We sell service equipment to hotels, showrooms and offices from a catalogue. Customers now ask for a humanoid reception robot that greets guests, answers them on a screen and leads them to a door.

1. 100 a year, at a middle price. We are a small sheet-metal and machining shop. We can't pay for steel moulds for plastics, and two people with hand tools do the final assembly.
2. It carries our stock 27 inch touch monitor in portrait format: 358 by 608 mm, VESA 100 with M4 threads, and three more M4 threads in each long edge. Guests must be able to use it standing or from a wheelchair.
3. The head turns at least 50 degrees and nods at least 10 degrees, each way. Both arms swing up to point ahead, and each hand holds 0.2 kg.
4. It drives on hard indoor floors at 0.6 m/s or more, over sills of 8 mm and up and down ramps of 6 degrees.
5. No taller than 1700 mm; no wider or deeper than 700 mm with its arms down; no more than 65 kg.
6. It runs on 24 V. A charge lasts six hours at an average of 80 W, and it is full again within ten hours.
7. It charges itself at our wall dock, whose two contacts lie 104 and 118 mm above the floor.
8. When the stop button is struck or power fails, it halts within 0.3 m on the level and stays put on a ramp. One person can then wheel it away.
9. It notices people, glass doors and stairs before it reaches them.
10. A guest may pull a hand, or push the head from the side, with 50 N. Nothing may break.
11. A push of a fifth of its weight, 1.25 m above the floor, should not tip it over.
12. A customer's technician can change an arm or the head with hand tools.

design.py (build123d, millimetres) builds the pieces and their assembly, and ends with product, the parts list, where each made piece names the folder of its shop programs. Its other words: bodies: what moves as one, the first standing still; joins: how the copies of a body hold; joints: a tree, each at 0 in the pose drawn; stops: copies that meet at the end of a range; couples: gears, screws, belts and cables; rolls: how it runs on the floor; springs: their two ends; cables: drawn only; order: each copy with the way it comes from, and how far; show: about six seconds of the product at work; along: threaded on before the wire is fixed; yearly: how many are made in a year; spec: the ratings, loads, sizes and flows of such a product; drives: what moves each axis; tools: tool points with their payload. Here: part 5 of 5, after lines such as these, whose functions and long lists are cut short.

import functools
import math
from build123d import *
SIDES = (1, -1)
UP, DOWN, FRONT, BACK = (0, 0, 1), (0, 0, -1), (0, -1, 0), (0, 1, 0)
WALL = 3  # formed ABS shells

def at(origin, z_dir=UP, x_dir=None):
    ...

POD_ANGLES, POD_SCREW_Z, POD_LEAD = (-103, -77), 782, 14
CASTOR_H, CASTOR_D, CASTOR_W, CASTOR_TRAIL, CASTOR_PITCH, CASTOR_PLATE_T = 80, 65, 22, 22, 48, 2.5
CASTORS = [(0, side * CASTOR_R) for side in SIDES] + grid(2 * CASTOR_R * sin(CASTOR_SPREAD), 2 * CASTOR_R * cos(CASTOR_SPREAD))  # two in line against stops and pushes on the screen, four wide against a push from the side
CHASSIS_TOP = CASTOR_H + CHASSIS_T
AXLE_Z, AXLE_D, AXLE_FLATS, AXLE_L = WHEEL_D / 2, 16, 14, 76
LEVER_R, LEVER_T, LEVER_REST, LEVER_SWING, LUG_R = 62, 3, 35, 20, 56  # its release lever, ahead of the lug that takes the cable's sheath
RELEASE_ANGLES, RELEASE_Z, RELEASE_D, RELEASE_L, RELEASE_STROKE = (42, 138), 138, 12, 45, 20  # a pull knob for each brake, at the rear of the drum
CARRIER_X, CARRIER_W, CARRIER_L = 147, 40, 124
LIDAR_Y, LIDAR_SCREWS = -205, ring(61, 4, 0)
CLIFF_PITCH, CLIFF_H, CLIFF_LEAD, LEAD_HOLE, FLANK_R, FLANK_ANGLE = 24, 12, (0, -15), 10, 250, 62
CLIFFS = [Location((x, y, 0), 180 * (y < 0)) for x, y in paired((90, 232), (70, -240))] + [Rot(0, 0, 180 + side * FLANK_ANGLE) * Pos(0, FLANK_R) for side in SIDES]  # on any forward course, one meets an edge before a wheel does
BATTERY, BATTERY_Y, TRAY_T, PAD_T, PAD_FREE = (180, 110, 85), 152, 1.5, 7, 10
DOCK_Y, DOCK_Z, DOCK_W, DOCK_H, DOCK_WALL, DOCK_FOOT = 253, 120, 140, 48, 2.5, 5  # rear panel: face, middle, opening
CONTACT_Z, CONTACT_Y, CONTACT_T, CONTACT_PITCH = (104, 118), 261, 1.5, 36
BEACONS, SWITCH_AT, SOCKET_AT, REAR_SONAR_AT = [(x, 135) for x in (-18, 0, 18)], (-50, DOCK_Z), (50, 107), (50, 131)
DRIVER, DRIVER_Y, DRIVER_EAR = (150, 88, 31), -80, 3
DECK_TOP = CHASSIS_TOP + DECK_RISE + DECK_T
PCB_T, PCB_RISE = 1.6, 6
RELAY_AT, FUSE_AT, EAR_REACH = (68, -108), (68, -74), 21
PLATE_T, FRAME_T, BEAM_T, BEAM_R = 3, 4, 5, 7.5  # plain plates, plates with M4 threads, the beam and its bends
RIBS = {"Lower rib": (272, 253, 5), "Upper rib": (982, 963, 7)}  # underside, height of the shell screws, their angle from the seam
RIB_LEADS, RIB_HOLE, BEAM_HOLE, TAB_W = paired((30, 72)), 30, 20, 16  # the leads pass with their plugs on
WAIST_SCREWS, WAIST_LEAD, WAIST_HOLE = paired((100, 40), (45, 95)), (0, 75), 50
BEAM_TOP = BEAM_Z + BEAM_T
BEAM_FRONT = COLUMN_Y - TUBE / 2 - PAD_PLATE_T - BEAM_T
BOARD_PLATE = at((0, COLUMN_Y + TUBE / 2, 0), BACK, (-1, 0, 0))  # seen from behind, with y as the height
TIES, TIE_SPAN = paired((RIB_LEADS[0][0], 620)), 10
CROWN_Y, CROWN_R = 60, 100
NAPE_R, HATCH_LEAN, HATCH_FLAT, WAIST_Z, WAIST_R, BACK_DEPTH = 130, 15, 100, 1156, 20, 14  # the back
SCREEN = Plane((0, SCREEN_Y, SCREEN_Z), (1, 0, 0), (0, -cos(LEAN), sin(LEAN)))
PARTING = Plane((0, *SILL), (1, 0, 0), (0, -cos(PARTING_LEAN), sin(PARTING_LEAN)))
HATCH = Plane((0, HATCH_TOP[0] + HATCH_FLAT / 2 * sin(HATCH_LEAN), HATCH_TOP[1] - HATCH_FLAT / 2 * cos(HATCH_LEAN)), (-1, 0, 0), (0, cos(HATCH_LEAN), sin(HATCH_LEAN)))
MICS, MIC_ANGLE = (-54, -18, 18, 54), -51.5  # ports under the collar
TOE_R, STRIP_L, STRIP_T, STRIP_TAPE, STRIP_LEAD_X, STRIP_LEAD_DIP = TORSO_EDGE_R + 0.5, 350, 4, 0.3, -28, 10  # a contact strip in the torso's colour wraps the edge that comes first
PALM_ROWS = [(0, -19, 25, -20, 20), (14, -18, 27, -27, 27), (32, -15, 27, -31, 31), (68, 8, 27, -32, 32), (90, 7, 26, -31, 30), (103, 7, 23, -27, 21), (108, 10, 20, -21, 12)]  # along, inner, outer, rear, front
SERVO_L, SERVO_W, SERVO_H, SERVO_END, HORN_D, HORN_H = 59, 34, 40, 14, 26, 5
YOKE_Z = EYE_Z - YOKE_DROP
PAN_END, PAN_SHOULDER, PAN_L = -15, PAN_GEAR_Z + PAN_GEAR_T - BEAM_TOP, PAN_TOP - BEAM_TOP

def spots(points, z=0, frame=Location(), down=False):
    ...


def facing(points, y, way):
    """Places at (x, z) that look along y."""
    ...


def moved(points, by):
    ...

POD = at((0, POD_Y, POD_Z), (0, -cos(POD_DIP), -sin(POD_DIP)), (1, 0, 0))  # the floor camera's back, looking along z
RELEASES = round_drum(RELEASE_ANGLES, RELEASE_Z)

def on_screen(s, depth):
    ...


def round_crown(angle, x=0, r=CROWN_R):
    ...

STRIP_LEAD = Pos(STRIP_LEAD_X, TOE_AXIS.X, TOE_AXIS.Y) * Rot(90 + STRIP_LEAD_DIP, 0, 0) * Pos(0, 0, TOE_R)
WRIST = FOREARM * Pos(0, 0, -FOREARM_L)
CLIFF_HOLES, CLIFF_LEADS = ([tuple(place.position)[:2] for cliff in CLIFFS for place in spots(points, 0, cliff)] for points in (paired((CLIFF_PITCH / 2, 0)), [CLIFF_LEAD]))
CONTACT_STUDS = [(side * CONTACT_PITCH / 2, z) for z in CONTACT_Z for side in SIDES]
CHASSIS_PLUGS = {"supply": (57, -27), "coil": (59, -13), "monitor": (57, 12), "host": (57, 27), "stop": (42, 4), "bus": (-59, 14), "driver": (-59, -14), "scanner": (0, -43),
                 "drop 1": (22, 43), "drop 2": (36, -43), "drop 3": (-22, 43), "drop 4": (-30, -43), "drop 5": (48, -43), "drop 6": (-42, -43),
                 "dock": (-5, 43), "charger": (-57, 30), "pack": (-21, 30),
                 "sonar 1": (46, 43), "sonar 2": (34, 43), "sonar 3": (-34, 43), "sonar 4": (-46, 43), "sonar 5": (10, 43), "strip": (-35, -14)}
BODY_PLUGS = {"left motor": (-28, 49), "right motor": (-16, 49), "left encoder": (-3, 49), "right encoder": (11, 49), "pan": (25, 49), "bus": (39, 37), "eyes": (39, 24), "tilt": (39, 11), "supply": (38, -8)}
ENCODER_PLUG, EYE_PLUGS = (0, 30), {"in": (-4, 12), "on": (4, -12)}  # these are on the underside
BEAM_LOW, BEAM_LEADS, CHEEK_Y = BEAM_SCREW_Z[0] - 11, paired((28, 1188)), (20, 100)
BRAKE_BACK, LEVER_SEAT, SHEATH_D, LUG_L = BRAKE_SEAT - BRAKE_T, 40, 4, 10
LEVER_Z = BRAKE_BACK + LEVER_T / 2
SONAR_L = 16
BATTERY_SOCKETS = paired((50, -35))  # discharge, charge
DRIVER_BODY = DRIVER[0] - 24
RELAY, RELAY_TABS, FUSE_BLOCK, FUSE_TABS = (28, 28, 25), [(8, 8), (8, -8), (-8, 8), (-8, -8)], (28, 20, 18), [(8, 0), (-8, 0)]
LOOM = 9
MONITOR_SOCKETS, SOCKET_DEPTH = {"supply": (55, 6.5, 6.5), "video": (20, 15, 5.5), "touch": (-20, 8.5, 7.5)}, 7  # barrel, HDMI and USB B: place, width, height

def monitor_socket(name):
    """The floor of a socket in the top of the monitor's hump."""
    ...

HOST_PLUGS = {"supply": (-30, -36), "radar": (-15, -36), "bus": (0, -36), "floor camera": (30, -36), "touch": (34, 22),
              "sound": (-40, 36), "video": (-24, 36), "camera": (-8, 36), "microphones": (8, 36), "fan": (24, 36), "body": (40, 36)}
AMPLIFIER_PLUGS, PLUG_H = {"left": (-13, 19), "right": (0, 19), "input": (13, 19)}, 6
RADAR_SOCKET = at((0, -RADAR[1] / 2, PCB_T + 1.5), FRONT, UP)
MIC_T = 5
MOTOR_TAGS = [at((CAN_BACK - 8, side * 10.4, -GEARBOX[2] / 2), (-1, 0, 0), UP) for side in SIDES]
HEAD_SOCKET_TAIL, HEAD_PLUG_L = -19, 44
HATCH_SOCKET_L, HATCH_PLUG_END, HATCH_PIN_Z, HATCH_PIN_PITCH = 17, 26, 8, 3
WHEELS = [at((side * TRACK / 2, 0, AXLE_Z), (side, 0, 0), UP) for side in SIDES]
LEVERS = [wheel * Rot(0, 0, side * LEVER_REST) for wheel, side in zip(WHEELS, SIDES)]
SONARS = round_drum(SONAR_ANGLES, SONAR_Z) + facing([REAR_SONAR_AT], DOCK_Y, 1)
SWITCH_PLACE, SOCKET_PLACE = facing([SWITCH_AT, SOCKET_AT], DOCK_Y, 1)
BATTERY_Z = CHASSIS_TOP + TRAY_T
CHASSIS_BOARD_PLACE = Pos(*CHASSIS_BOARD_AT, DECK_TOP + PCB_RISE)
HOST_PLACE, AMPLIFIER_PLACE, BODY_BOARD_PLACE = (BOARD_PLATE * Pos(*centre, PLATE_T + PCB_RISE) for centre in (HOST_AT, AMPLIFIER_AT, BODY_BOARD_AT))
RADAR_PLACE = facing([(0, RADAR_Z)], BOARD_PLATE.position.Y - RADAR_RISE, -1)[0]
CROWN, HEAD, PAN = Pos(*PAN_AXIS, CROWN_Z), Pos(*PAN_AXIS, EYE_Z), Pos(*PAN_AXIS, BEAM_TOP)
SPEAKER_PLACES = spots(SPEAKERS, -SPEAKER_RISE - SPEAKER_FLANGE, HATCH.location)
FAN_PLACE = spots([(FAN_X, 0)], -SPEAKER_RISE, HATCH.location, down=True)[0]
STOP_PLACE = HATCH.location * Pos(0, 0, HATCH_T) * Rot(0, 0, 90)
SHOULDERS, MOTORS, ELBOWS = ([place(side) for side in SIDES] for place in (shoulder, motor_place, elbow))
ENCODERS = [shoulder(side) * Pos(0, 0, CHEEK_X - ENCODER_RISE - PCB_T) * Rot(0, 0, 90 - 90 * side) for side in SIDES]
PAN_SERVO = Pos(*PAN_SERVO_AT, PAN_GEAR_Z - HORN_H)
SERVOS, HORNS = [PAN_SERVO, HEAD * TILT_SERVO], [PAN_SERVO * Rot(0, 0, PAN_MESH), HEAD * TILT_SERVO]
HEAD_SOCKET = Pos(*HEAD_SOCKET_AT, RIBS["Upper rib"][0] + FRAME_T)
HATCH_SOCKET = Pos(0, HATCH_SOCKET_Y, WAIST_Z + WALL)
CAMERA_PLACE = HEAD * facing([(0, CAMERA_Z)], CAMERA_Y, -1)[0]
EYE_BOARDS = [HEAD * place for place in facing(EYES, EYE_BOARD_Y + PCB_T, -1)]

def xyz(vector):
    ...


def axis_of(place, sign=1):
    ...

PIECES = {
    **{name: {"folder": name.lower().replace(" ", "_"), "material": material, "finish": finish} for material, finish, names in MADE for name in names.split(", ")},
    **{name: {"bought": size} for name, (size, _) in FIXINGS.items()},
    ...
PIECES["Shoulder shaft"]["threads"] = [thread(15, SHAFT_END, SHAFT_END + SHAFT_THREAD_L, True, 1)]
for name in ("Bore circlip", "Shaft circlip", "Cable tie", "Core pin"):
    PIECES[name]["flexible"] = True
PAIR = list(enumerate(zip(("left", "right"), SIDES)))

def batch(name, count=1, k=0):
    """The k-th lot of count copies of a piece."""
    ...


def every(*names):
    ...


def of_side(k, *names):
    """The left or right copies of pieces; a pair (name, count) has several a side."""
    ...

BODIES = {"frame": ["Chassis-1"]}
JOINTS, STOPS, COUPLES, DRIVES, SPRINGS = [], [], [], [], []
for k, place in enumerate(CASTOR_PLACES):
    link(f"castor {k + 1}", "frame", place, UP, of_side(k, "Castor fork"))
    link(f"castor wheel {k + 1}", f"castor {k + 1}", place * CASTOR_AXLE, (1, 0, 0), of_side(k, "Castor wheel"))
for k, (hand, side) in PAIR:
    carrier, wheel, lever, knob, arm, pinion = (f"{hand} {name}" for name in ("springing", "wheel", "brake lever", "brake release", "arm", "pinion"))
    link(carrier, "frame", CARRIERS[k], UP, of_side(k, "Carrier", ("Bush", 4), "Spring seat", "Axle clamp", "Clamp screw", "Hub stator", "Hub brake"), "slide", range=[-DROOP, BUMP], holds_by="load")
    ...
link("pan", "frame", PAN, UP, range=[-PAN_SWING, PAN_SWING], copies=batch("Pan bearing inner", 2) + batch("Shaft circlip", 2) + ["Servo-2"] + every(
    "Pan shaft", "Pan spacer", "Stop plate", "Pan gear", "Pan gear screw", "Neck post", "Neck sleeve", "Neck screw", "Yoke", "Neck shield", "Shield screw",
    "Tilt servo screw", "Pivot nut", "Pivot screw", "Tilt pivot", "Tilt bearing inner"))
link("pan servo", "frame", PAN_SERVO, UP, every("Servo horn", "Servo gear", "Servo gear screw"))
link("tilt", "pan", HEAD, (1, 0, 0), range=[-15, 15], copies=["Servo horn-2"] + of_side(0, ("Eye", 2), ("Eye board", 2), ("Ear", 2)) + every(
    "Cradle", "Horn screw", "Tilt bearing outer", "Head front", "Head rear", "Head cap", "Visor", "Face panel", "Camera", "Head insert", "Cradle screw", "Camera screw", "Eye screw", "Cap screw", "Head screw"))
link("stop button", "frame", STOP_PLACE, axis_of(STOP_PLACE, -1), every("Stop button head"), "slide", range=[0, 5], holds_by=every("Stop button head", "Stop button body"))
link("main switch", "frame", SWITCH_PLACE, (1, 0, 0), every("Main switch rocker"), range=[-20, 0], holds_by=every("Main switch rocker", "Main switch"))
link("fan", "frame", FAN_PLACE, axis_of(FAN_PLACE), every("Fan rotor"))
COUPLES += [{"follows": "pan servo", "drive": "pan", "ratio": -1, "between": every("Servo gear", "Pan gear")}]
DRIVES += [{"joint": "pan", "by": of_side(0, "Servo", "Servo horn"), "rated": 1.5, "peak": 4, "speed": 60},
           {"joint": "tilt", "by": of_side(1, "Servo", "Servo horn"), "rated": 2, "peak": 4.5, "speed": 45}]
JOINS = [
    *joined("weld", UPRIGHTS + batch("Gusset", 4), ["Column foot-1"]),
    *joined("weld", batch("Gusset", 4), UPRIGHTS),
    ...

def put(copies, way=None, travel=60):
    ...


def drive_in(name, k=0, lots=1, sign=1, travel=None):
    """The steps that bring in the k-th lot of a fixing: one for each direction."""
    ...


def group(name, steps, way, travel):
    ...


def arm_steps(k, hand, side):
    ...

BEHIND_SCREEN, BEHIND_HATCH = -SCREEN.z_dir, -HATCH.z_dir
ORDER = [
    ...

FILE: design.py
    *group("torso front", [put("Torso front-1"), put("Microphones-1", axis_of(round_crown(MIC_ANGLE), -1)), put("Collar-1", UP), put("Contact strip-1", FRONT)], PARTING.z_dir, 200), *drive_in("Bezel screw"),
    *group("hatch", [
        put("Hatch-1"), put(batch("Loudspeaker", 2), BEHIND_HATCH), *drive_in("Speaker screw", travel=45), put(every("Fan", "Fan rotor"), BEHIND_HATCH), *drive_in("Fan screw"),
        put(every("Stop button body", "Stop button head"), HATCH.z_dir), put("Stop button nut-1", BEHIND_HATCH), put("Stop button contacts-1", BEHIND_HATCH)], HATCH.z_dir, 70), *drive_in("Hatch screw"),
    *group("neck", [put("Neck post-1"), put("Neck sleeve-1", UP, 80)], UP, 90),
    *group("head", [
        put("Yoke-1"), *drive_in("Pivot nut"), put("Neck shield-1", DOWN), *drive_in("Shield screw"), put(of_side(1, "Servo", "Servo horn"), (-1, 0, 0), 20), *drive_in("Tilt servo screw"),
        *group("cradle", [put("Cradle-1"), put(every("Tilt bearing outer", "Tilt bearing inner"), (-1, 0, 0))], FRONT, 60), put("Tilt pivot-1", (-1, 0, 0)), *drive_in("Pivot screw"), *drive_in("Horn screw"),
        *group("face", [
            put("Head front-1"), *drive_in("Head insert"), put("Face panel-1", FRONT), put(batch("Eye", 2), FRONT), put(batch("Eye board", 2), BACK, 20), *drive_in("Eye screw"),
            put("Camera-1", BACK, 30), *drive_in("Camera screw")], FRONT, 160), *drive_in("Cradle screw"),
        *group("head rear", [put("Head rear-1"), put("Ear-1", (1, 0, 0)), put("Ear-2", (-1, 0, 0))], BACK, 80), *drive_in("Head screw", travel=110)], UP, 60),
    *drive_in("Neck screw", travel=170), *group("cap", [put("Head cap-1"), put("Visor-1", FRONT)], UP, 60), *drive_in("Cap screw", travel=80),
    put("Head plug-1", UP, 30), put("Pedestal rear-1", BACK, 300), *drive_in("Pedestal screw", 1, 2),  # the rear half closes over the boards once every lead is plugged
    *[step for k, (hand, side) in PAIR for step in arm_steps(k, hand, side)],
]


def cable(d, colour, start, *points):
    """The two ends are places whose z leads out of the terminal. A point that is not on the frame is a pair, (body, point)."""
    through = []
    for n, point in enumerate((start, *points)):
        body, point = point if isinstance(point, tuple) and isinstance(point[0], str) else ("frame", point)
        through.append([body, xyz(point.position), axis_of(point, -1 if n else 1)] if isinstance(point, Location) else [body, xyz(point)])
    return {"d": d, "finish": f"{colour} plastic", "through": through}


def plug(place, point, shift=0, under=False):
    return spots([(point[0] + shift, point[1])], -PLUG_H if under else PCB_T + PLUG_H, place, under)[0]


def on_chassis(name, shift=0):
    return plug(CHASSIS_BOARD_PLACE, CHASSIS_PLUGS[name], shift)


def on_body(name, shift=0):
    return plug(BODY_BOARD_PLACE, BODY_PLUGS[name], shift)


def on_host(name, shift=0):
    return plug(HOST_PLACE, HOST_PLUGS[name], shift)


def behind(x, s, depth):
    return (x, *on_screen(s, depth))


def over(place, x, y, z):
    return tuple((place * Pos(x, y, z)).position)

def from_base(side, dx, dy):
    """Through the lower rib, and up the column to a cable tie."""
    (x, y), (_, z) = RIB_LEADS[side < 0], TIES[side < 0]
    return [at((x + 1.4 * dx, y + 1.4 * dy, RIBS["Lower rib"][0]), DOWN), at((x + dx, BOARD_PLATE.position.Y + PLATE_T + LOOM / 2 + dy, z), DOWN)]


def lane(socket, out, way=1):
    """Where a cable runs upward, after (1) or before (-1) its bend at a socket that faces the rear."""
    return at(socket.position + Vector(0, out, way * out), DOWN)


def to_torso(side, across, back, shift=0):
    """Through the upper rib and the waist, in one of three by three places."""
    (x, y), dx, dy = RIB_LEADS[0], LOOM_PITCH * across + shift, LOOM_PITCH * back
    return [at((side * (x + dx), y + dy, RIBS["Upper rib"][0]), DOWN), at((side * (9 + dx), WAIST_LEAD[1] + dy, WAIST_Z), DOWN)]


def from_board(socket, out, *place):
    return [socket, lane(socket, out), *to_torso(*place)]


def through_beam(side, dx, dz):
    x, z = BEAM_LEADS[side < 0]
    return at((x + dx, BEAM_FRONT, z + dz), BACK)


def to_head_socket(socket, out, dx, dy):
    return [socket, lane(socket, out), HEAD_SOCKET * at((dx, dy, HEAD_SOCKET_TAIL), DOWN)]


def up_the_neck(dx, dy):
    """From the head's plug, with 180 mm free to twist below the shaft."""
    return [HEAD_SOCKET * at((0.8 * dx, 0.8 * dy, HEAD_PLUG_L)), (dx + 16, 86 + dy, 1085), at((dx, CROWN_Y + 3 + dy, WAIST_Z), DOWN), at((dx, CROWN_Y + dy, BEAM_TOP + PAN_END), DOWN),
            ("pan", at((dx, CROWN_Y + dy, YOKE_Z), DOWN))]


def hatch_pin(column, row):
    return HATCH_SOCKET * Pos(HATCH_PIN_PITCH * column, 0, HATCH_PIN_Z + HATCH_PIN_PITCH * row / 2)


def to_hatch_socket(column, row):
    return [over(hatch_pin(column, row), column, -26, 8), hatch_pin(column, row) * at((0, 0, 0), FRONT)]


def from_hatch_plug(column, row):
    return [hatch_pin(column, row) * at((0, HATCH_PLUG_END, 0), BACK), over(hatch_pin(column, row), 4 * column, HATCH_PLUG_END + 12, 10)]


def beside_battery(side, name, n):
    """A sensor's lead, from the battery's side to its plug."""
    return [(side * 110, 80, 132 + 3 * n), (side * 98, -2, 156 + 3 * n), over(on_chassis(name), side * 20, 10, 22 + n), on_chassis(name)]


PACK_PLUS, PACK_MINUS, CHARGE_PLUS, CHARGE_MINUS = spots([(x + side * 4, y + BATTERY_Y) for x, y in BATTERY_SOCKETS for side in SIDES], BATTERY_Z + BATTERY[2] + 8)
FUSE_IN, FUSE_OUT = spots(moved(FUSE_TABS, FUSE_AT), DECK_TOP + FUSE_BLOCK[2] + 9)
RELAY_OUT, COIL_A, COIL_B, RELAY_IN = spots(moved(RELAY_TABS, RELAY_AT), DECK_TOP + RELAY[2] + 9)
SWITCH_IN, SWITCH_OUT = spots([(0, -3.5), (0, 3.5)], -25, SWITCH_PLACE, down=True)
STUD_ENDS = facing(CONTACT_STUDS, CONTACT_Y + CONTACT_T - 16, -1)
SOCKET_TAGS = spots([(0, 4), (0, 0)], -18.5, SOCKET_PLACE, down=True)
MONITOR_SUPPLY, MONITOR_VIDEO, MONITOR_TOUCH = (SCREEN.location * monitor_socket(name) for name in MONITOR_SOCKETS)
CLIFF_SOCKET = at((0, -7, CASTOR_H - CLIFF_H / 2), FRONT)
LEADS, LOOM_PITCH = (("red", 1), ("black", -1)), 4.2
STRIP_WAY = [(490, 60), (430, 44), (170, 38), (100, 29), (20, 23.5), (4, 22.8), (-2.6, 21), (-6, 17), (-7, 11), (-6.8, 6)]  # down behind the monitor and under its edge: along the screen, depth
SERVO_SOCKET = at((SERVO_END - SERVO_L, 0, -SERVO_H / 2), (-1, 0, 0))


def on_driver(side, y):
    return at((side * (DRIVER_BODY / 2 + 7), DRIVER_Y + y, CHASSIS_TOP + 18), (side, 0, 0))


def brake_lug(k, way):
    """The rear (1) or front (-1) mouth of the lug on a brake."""
    return at((WHEELS[k] * Pos(LUG_R, 0, LEVER_Z)).position + Vector(0, way * LUG_L / 2, 0), (0, way, 0))


def to_release(k):
    """A Bowden cable runs back between carrier and tyre, and then in a bow that follows the springing."""
    x, _, z = brake_lug(k, 1).position
    return [(f"{PAIR[k][1][0]} springing", at((x, CARRIER_L / 2 - 10, z), FRONT)), (x - SIDES[k] * 15, 114, (z + RELEASE_Z) / 2)]


# Rails
# - 24 V, 20 A: battery (own protection) and fuse. It feeds the relay's contact, and through the main switch the chassis board (5 A, own fuse).
# - 24 V drives, 16 A peak, from the relay, whose coil runs through the stop button and a transistor on the chassis board: wheel driver (2 x 6.3 A) and body board (3.5 A, own fuse).
# - Brakes, 24 V 2 x 0.35 A, from the wheel driver's brake outputs, only while it drives. The stop button's first contact drops the relay, and its second opens the driver's enable input; either cuts
#   torque and brake current, as do the main switch, the fuse and the battery's cut-out. The springs then stop the robot from 0.7 m/s in 0.19 m, and hold it on a 7 degree ramp.
#   The two pull knobs open the brakes without current, so that it can be wheeled. At each start the driver tries the brakes with a pulse of torque, and stays off while one is open.
# - Guard: it runs at 0.7 m/s only where scanner, radar and both depth cameras see a free way; the radar sees glass, and what stands before the screen's edge and corners. Elsewhere it creeps at 0.25 m/s
#   and stops in 33 mm, within the drop sensors' least lead of 55; it backs only the way it came. Beyond 1 degree of slope the tilt sensor holds it to 0.15 m/s, from which it stops in 32 mm down 7 degrees.
#   The wheels get more than 4 N m only at a creep, for a sill that the floor camera has seen. The contact strip, a jolt, or 2 degrees of pitch on the spot cuts the drive.
# - Charge, 29.4 V 3 A: the contacts and the socket each have a fuse and a diode on the chassis board, so neither makes the other live. Their return reaches only the battery's charge port.
# - Chassis board: 24 V 1.2 A to the monitor; 12 V 3 A to the host, which passes it on to amplifier and fan; 5 V 3 A for scanner, sonars, drop sensors and dock receivers; 3.3 V logic, tilt sensor and contact strip.
# - Body board: 24 V to two bridges for the shoulder motors (2 A limit each); 12 V 3 A to both servos; 5 V to the eyes; 3.3 V logic and shoulder encoders.
# - Data: RS-485 from the host to both boards and from the chassis board to the wheel driver (hub encoders in the motor cables); USB to both cameras, radar, microphones and touch screen.
#   Each RS-485 socket of the two boards, the servos' too, has an SM712 TVS array; on the chassis board they are JST XH, which the sensors' PH plugs don't fit.
# - The head's leads part at a 12 pin plug on the upper rib (two pins for each pole of the servo), the hatch's at a 10 pin plug behind it. The contact strip's flat lead parts at a slim plug under the monitor
CABLES = [
    cable(4, "red", PACK_PLUS, (68, 98, 204), (88, 35, 202), (86, -45, 186), FUSE_IN),
    cable(4, "red", FUSE_OUT, at((60, -95, 182), BACK), RELAY_IN),
    cable(3, "red", FUSE_OUT, (46, -55, 186), (12, 0, 200), (-5, 100, 206), (-30, 190, 200), (-44, 215, 174), (-49, 215, 139), SWITCH_IN),
    cable(3, "red", SWITCH_OUT, (-61, 215, 119), (-72, 215, 136), (-70, 215, 172), (-48, 180, 204), (-14, 100, 213), (5, 0, 210), (32, -92, 180), on_chassis("supply", 2)),
    cable(3, "black", PACK_MINUS, (36, 98, 202), (26, 20, 196), (24, -88, 172), on_chassis("supply", -2)),
    cable(4, "red", RELAY_OUT, (96, -100, 182), (116, -99, 155), (112, -98, 118), on_driver(1, -16)),
    cable(4, "black", PACK_MINUS, (62, 96, 209), (94, 35, 206), (114, -50, 175), (114, -84, 126), on_driver(1, -7)),
    cable(1.6, "yellow", COIL_A, (66, -108, 175), (48, -104, 176), on_chassis("coil", 1)),
    cable(1.6, "yellow", COIL_B, at((49, -101, 173), (1, 0, 0)), on_chassis("coil", -1)),
    cable(3, "grey", on_chassis("driver"), (-94, -101, 160), (-110, -98, 140), (-104, -95, 111), on_driver(-1, -14)),
    *[cable(6, "black", (f"{hand} springing", WHEELS[k] * at((2, 0, -AXLE_L), DOWN)), at((side * 101, -16, 99), (side * 2, 10, -5)), at((side * 100, -48, 100), (side * 2, 10, -1)), on_driver(side, 12))
      for k, (hand, side) in PAIR],
    *[cable(3, "orange", (f"{hand} springing", WHEELS[k] * at((-3.5, 0, -AXLE_L), DOWN)), at((side * 109, -8, 82), (side * 7, 10, -1)), at((side * 104, -44, 88), (side * 4, 10, -3)), on_driver(side, 20))
      for k, (hand, side) in PAIR],
    *[cable(SHEATH_D, "black", (f"{hand} springing", brake_lug(k, 1)), *to_release(k), RELEASES[k] * at((0, 0, -RELEASE_L), DOWN)) for k, (hand, _) in PAIR],
    *[cable(1.2, "grey", (f"{hand} brake lever", LEVERS[k] * at((LEVER_R, -side * 4.5, LEVER_Z), (0, -side, 0))), (f"{hand} springing", brake_lug(k, -1)), *to_release(k),
            RELEASES[k] * at((0, 0, -RELEASE_L), DOWN), (f"{hand} brake release", RELEASES[k] * at((0, 0, 10 - RELEASE_L), DOWN))) for k, (hand, side) in PAIR],
    *[cable(2.5, colour, STUD_ENDS[2 + n], (-24 - 2 * n, 226, 135), (-28 - 2 * n, 208, 190), (-24 - 2 * n, 130, 206), (-24 - 2 * n, 20, 190), (-62 + 2 * n, -30, 176), on_chassis("charger") * Pos(0, 4 + 2 * n)) for colour, n in LEADS],
    *[cable(2.5, colour, on_chassis("pack") * Pos(0, 2 + 2 * n), (-36 - 2 * n, -34, 172), (-18 - 2 * n, 30, 196), (-38 + 4 * n, 102, 202), end) for (colour, n), end in zip(LEADS, (CHARGE_PLUS, CHARGE_MINUS))],
    *[cable(2.5, colour, tag, (36 + 2 * n, 219, 122), (30 + 2 * n, 214, 178), (16 + 2 * n, 186, 198), (-12 + 2 * n, 110, 198), (-16 + 2 * n, 20, 182), (-58 + 2 * n, -40, 182), on_chassis("charger") * Pos(0, -4 - 2 * n))
      for (colour, n), tag in zip(LEADS, SOCKET_TAGS[::-1])],
    cable(3, "grey", at((0, LIDAR_Y + 36, CHASSIS_TOP + 4), BACK), (1, -150, 90), (5, -142, 104), (6, -144, 132), (5, -143, 150), at((-7, -137, 164), (1, -0.5, 0)), on_chassis("scanner")),
    *[cable(2, "grey", cliff * CLIFF_SOCKET, at((x, y, CASTOR_H + 4), DOWN), (x, y + 9, 91.5), (x, y + 21, 91), (side * 73, -164, 90), (side * 74, -151, 90), (side * 74, -143, 102), (side * 72, -144, 132),
            over(on_chassis(name), side * 14, -5, 16), on_chassis(name)) for side, cliff, (x, y), name in zip(SIDES, CLIFFS[1::2], CLIFF_LEADS[1::2], ("drop 2", "drop 4"))],
    *[cable(2, "grey", cliff * CLIFF_SOCKET, at((*lead, CASTOR_H + 4), DOWN), (side * 190, -118, 114), (side * 130, -134, 144), over(on_chassis(name), side * 22, -6, 20), on_chassis(name))
      for side, cliff, lead, name in zip(SIDES, CLIFFS[4:], CLIFF_LEADS[4:], ("drop 5", "drop 6"))],
    *[cable(2, "grey", cliff * CLIFF_SOCKET, at((*lead, CASTOR_H + 3), DOWN), (side * 96, 217, 106), (side * 106, 198, 122), *beside_battery(side, name, 0))
      for side, cliff, lead, name in zip(SIDES, CLIFFS[::2], CLIFF_LEADS[::2], ("drop 1", "drop 3"))],
    *[cable(2.5, "grey", SONARS[n] * at((0, 0, -SONAR_L), DOWN), *[(side * x, y, z) for x, y, z in way], *beside_battery(side, f"sonar {n + 1}", layer))
      for n, side, layer, way in ((0, 1, 1, [(226, 80, 121), (213, 94, 124), (190, 110, 128), (135, 110, 134)]), (3, -1, 1, [(226, 80, 121), (213, 94, 124), (190, 110, 128), (135, 110, 134)]),
                                  (1, 1, 2, [(112, 180, 130)]), (2, -1, 2, [(112, 180, 130)]), (4, 1, 3, [(70, 220, 135), (103, 202, 139)]))],
    *[cable(1.6, "grey", place, (place.position.X - 20, 226, 140 + 2 * n), (-75, 221, 143 + 2 * n), (-103, 200, 143 + 2 * n), *beside_battery(-1, "dock", 3 + n)) for n, place in enumerate(facing(BEACONS, DOCK_Y - 10, -1))],
    cable(3, "red", RELAY_OUT, (62, -70, 200), (38, 20, 206), (33, 72, 232), *from_base(1, 2, 2), (30, 92, 740), lane(on_body("supply", -2), 24, -1), on_body("supply", -2)),
    cable(3, "black", PACK_MINUS, (38, 96, 215), *from_base(1, -2, 2), (26, 92, 738), lane(on_body("supply", 2), 24, -1), on_body("supply", 2)),
    cable(4, "black", on_chassis("monitor"), (34, -50, 182), (30, 20, 214), (33, 64, 238), *from_base(1, 2, -2), (37, 96, 740), (34, 96, 910), *to_torso(1, 0, -1),
          through_beam(1, 0, -3), behind(38, 490, 60), behind(52, 455, 34), MONITOR_SUPPLY),
    cable(4, "black", on_chassis("host"), (30, -38, 178), (22, 20, 214), (27, 64, 238), *from_base(1, -2, -2), lane(on_host("supply"), 15, -1), on_host("supply")),
    cable(4, "grey", on_chassis("bus"), (-58, -50, 178), (-32, 20, 214), (-28, 64, 238), *from_base(-1, 2, -2), lane(on_host("bus"), 15, -1), on_host("bus")),
    *[cable(2, "yellow", on_chassis("stop", n), (14 + n, -62, 176), (-20 + n, 20, 210), (-28 + n, 72, 236), *from_base(-1, 2 + n, 2), (-28 + n, 98, 740), (-28 + n, 100, 910), *to_torso(-1, -1, 1, -n),
            *to_hatch_socket(0, n)) for n in SIDES],
    *[cable(2, "yellow", *from_hatch_plug(0, n), (n * 22, 146, 1196), (n * 34, 133, 1220), STOP_PLACE * at((-5, n * 19, -39), (0, n, 0))) for n in SIDES],
    *[cable(1.6, "blue", on_driver(-1, n - 2), (-98, -76 + n, 114), (-104, -62 + n, 150), (-80, -34 + n, 182), (-38 + n, 20, 212), (-33 + n, 72, 236), *from_base(-1, n - 3, 2), (-33 + n, 98, 740), (-33 + n, 100, 910),
            *to_torso(-1, 0, 1, -n), *to_hatch_socket(1, n)) for n in SIDES],
    *[cable(1.6, "blue", *from_hatch_plug(1, n), (n * 24, 142, 1192), (n * 38, 132, 1214), (n * 35, 136, 1234), STOP_PLACE * at((5, n * 19, -39), (0, n, 0))) for n in SIDES],
    cable(1, "grey", on_chassis("strip"), (-54, -84, 172), (-44, -30, 196), (-34, 24, 222), (-33, 66, 240), *from_base(-1, -2, -2), (-36, 94, 740), (-36, 95, 910), *to_torso(-1, 0, -1), through_beam(-1, 1, 5),
          *[behind(STRIP_LEAD_X, s, depth) for s, depth in STRIP_WAY], STRIP_LEAD * Rot(180, 0, 0)),
    cable(3, "black", RADAR_PLACE * RADAR_SOCKET, (-3, 12, 604), (-8, 40, 588), (-13, 72, 608), lane(on_host("radar"), 15, -1), on_host("radar")),
    cable(3, "grey", on_host("body"), lane(on_host("body"), 14), lane(on_body("bus"), 14, -1) * Pos(6, 0), on_body("bus")),
    cable(4.5, "grey", on_host("sound"), (31, 86, 773), plug(AMPLIFIER_PLACE, AMPLIFIER_PLUGS["input"])),
    cable(4, "black", *from_board(on_host("video"), 28, 1, 0, 0), through_beam(1, -4, 2), behind(22, 490, 60), behind(20, 455, 34), MONITOR_VIDEO),
    cable(3.5, "black", *from_board(on_host("touch"), 34, -1, -1, 0), through_beam(-1, -2, -4), behind(-22, 490, 60), behind(-20, 455, 34), MONITOR_TOUCH),
    cable(3.5, "black", POD * Rot(180, 0, 0), (0, -172, POD_SCREW_Z + 2), (0, -150, POD_SCREW_Z), (-40, -70, 730), (-86, 20, 660), (-80, 68, 655), lane(on_host("floor camera"), 15, -1), on_host("floor camera")),
    *[cable(1.4, colour, *from_board(plug(AMPLIFIER_PLACE, AMPLIFIER_PLUGS[hand], -n), 24, 1, side, 1, n), *to_hatch_socket(2 * side, n)) for colour, n in LEADS for _, (hand, side) in PAIR],
    *[cable(1.4, colour, *from_hatch_plug(2 * side, n), (side * 45, 150, 1176 + n), (side * 84 + n, 150, 1182), place * at((-3 * n, -23.5, -19), FRONT)) for colour, n in LEADS for side, place in zip((-1, 1), SPEAKER_PLACES)],
    *[cable(1.4, colour, *from_board(on_host("fan", -n), 28, -1, 1, 1, -n), *to_hatch_socket(-1, n)) for colour, n in LEADS],
    *[cable(1.4, colour, *from_hatch_plug(-1, n), (n - 26, 160, 1190), (n - 43, 166, 1204), FAN_PLACE * at((-n, 20, 5), BACK)) for colour, n in LEADS],
    cable(3, "black", *from_board(on_host("microphones"), 30, -1, 0, 0), through_beam(-1, 3, 0), (-20, -18, 1214), (-6, -6, 1290), round_crown(MIC_ANGLE, r=CROWN_R - WALL - 0.1 - MIC_T) * Rot(180, 0, 0)),
    *[cable(2, colour, *from_board(on_body(f"{hand} motor", -n), 12, 1, side, 0, n), (side * 50, 98 + n, 1186), (side * 122, 116 + n, 1202), (side * 146, 140, 1222 + 4 * n), lane(MOTORS[k] * tag, 9, -1), MOTORS[k] * tag)
      for k, (hand, side) in PAIR for (colour, n), tag in zip(LEADS, MOTOR_TAGS[::side])],
    *[cable(2.5, "grey", *from_board(on_body(f"{hand} encoder"), 14, side, 1, -1), through_beam(side, side * 4, 3), (side * 34, -14, 1214), (side * 42, -6, 1280), plug(ENCODERS[k], ENCODER_PLUG, under=True))
      for k, (hand, side) in PAIR],
    cable(3.5, "black", *from_board(on_body("pan"), 16, -1, 1, 0), (-36, 104, 1194), (-70, 128, 1218), (-94, 124, 1254), (-94, 106, 1272), PAN_SERVO * SERVO_SOCKET),
    cable(3.5, "black", *to_head_socket(on_body("tilt"), 22, -2.5, 2)),
    cable(3.5, "black", *to_head_socket(on_host("camera"), 24, 2.5, 2)),
    *[cable(1.4, colour, *to_head_socket(on_body("eyes") * Pos(0, -n), 18, n, -3)) for colour, n in LEADS],
    cable(3.5, "black", *up_the_neck(3, 3), ("pan", over(HEAD, 6, 20, -6)), ("pan", over(HEAD, 11, 46, 0)), ("pan", over(HEAD, 25, 58, 0)),
          ("pan", SERVOS[1] * SERVO_SOCKET)),
    cable(3.5, "black", *up_the_neck(-3, 0), ("tilt", over(HEAD, -14, 4, 10)), ("tilt", over(HEAD, -4, -30, 37)),
          ("tilt", CAMERA_PLACE * at((0, 0, -PCB_T - 4), DOWN))),
    *[cable(1.4, colour, *up_the_neck(3 + n, -3), ("tilt", over(HEAD, 4 + n, -22, 0)), ("tilt", over(HEAD, 20 + n, -52, 6 + n)),
            ("tilt", over(HEAD, 62, -56, 10 + n)), ("tilt", plug(EYE_BOARDS[0], EYE_PLUGS["in"], n, True))) for colour, n in LEADS],
    *[cable(1.4, colour, ("tilt", plug(EYE_BOARDS[0], EYE_PLUGS["on"], -n, True)), *[("tilt", over(HEAD, x, y, z + n)) for x, y, z in ((68, -57, -10), (0, -58, -2), (-68, -57, 10))],
            ("tilt", plug(EYE_BOARDS[1], EYE_PLUGS["in"], n, True))) for colour, n in LEADS],
]

product = {
    "name": "Reception robot",
    "yearly": 100,
    "pieces": PIECES,
    "bodies": BODIES,
    "joins": JOINS,
    "joints": JOINTS,
    "stops": STOPS,
    "couples": COUPLES,
    "springs": SPRINGS,
    "drives": DRIVES,
    "tools": [{"on": f"{hand.title()} hand-1", "at": xyz((ELBOWS[k] * WRIST * Pos(0, 0, -PALM_ROWS[3][0])).position), "payload_kg": 0.2} for k, (hand, _) in PAIR],
    "rolls": {"along": list(FRONT), "wheels": [[f"{hand} wheel", f"Tyre-{k + 1}"] for k, (hand, _) in PAIR] + [[f"castor wheel {k}", f"Castor wheel-{k}"] for k in range(1, len(CASTORS) + 1)]},
    "cables": CABLES,
    "order": ORDER,
    "show": [
        {"light": True, "seconds": 0.4},
        {"move": {"roll": 600}, "seconds": 1.5},
        {"move": {"tilt": 15, "left arm": 30, "right arm": 30}, "seconds": 0.8},
        {"move": {"tilt": -8, "pan": 50, "left arm": 85, "right arm": -10}, "seconds": 1.3},
        {"move": {"tilt": 0, "pan": -45, "left arm": 0, "right arm": 75}, "seconds": 1.9},
        {"move": {"pan": 0, "right arm": 0, "roll": 0}, "seconds": 1.7},
    ],
    "spec": {"grams": 50000, "size": [604, None, 1525], "volts": 24, "watts": 80, "run_hours": 6, "mates": [["Monitor-1", "VESA 100"]]},
}
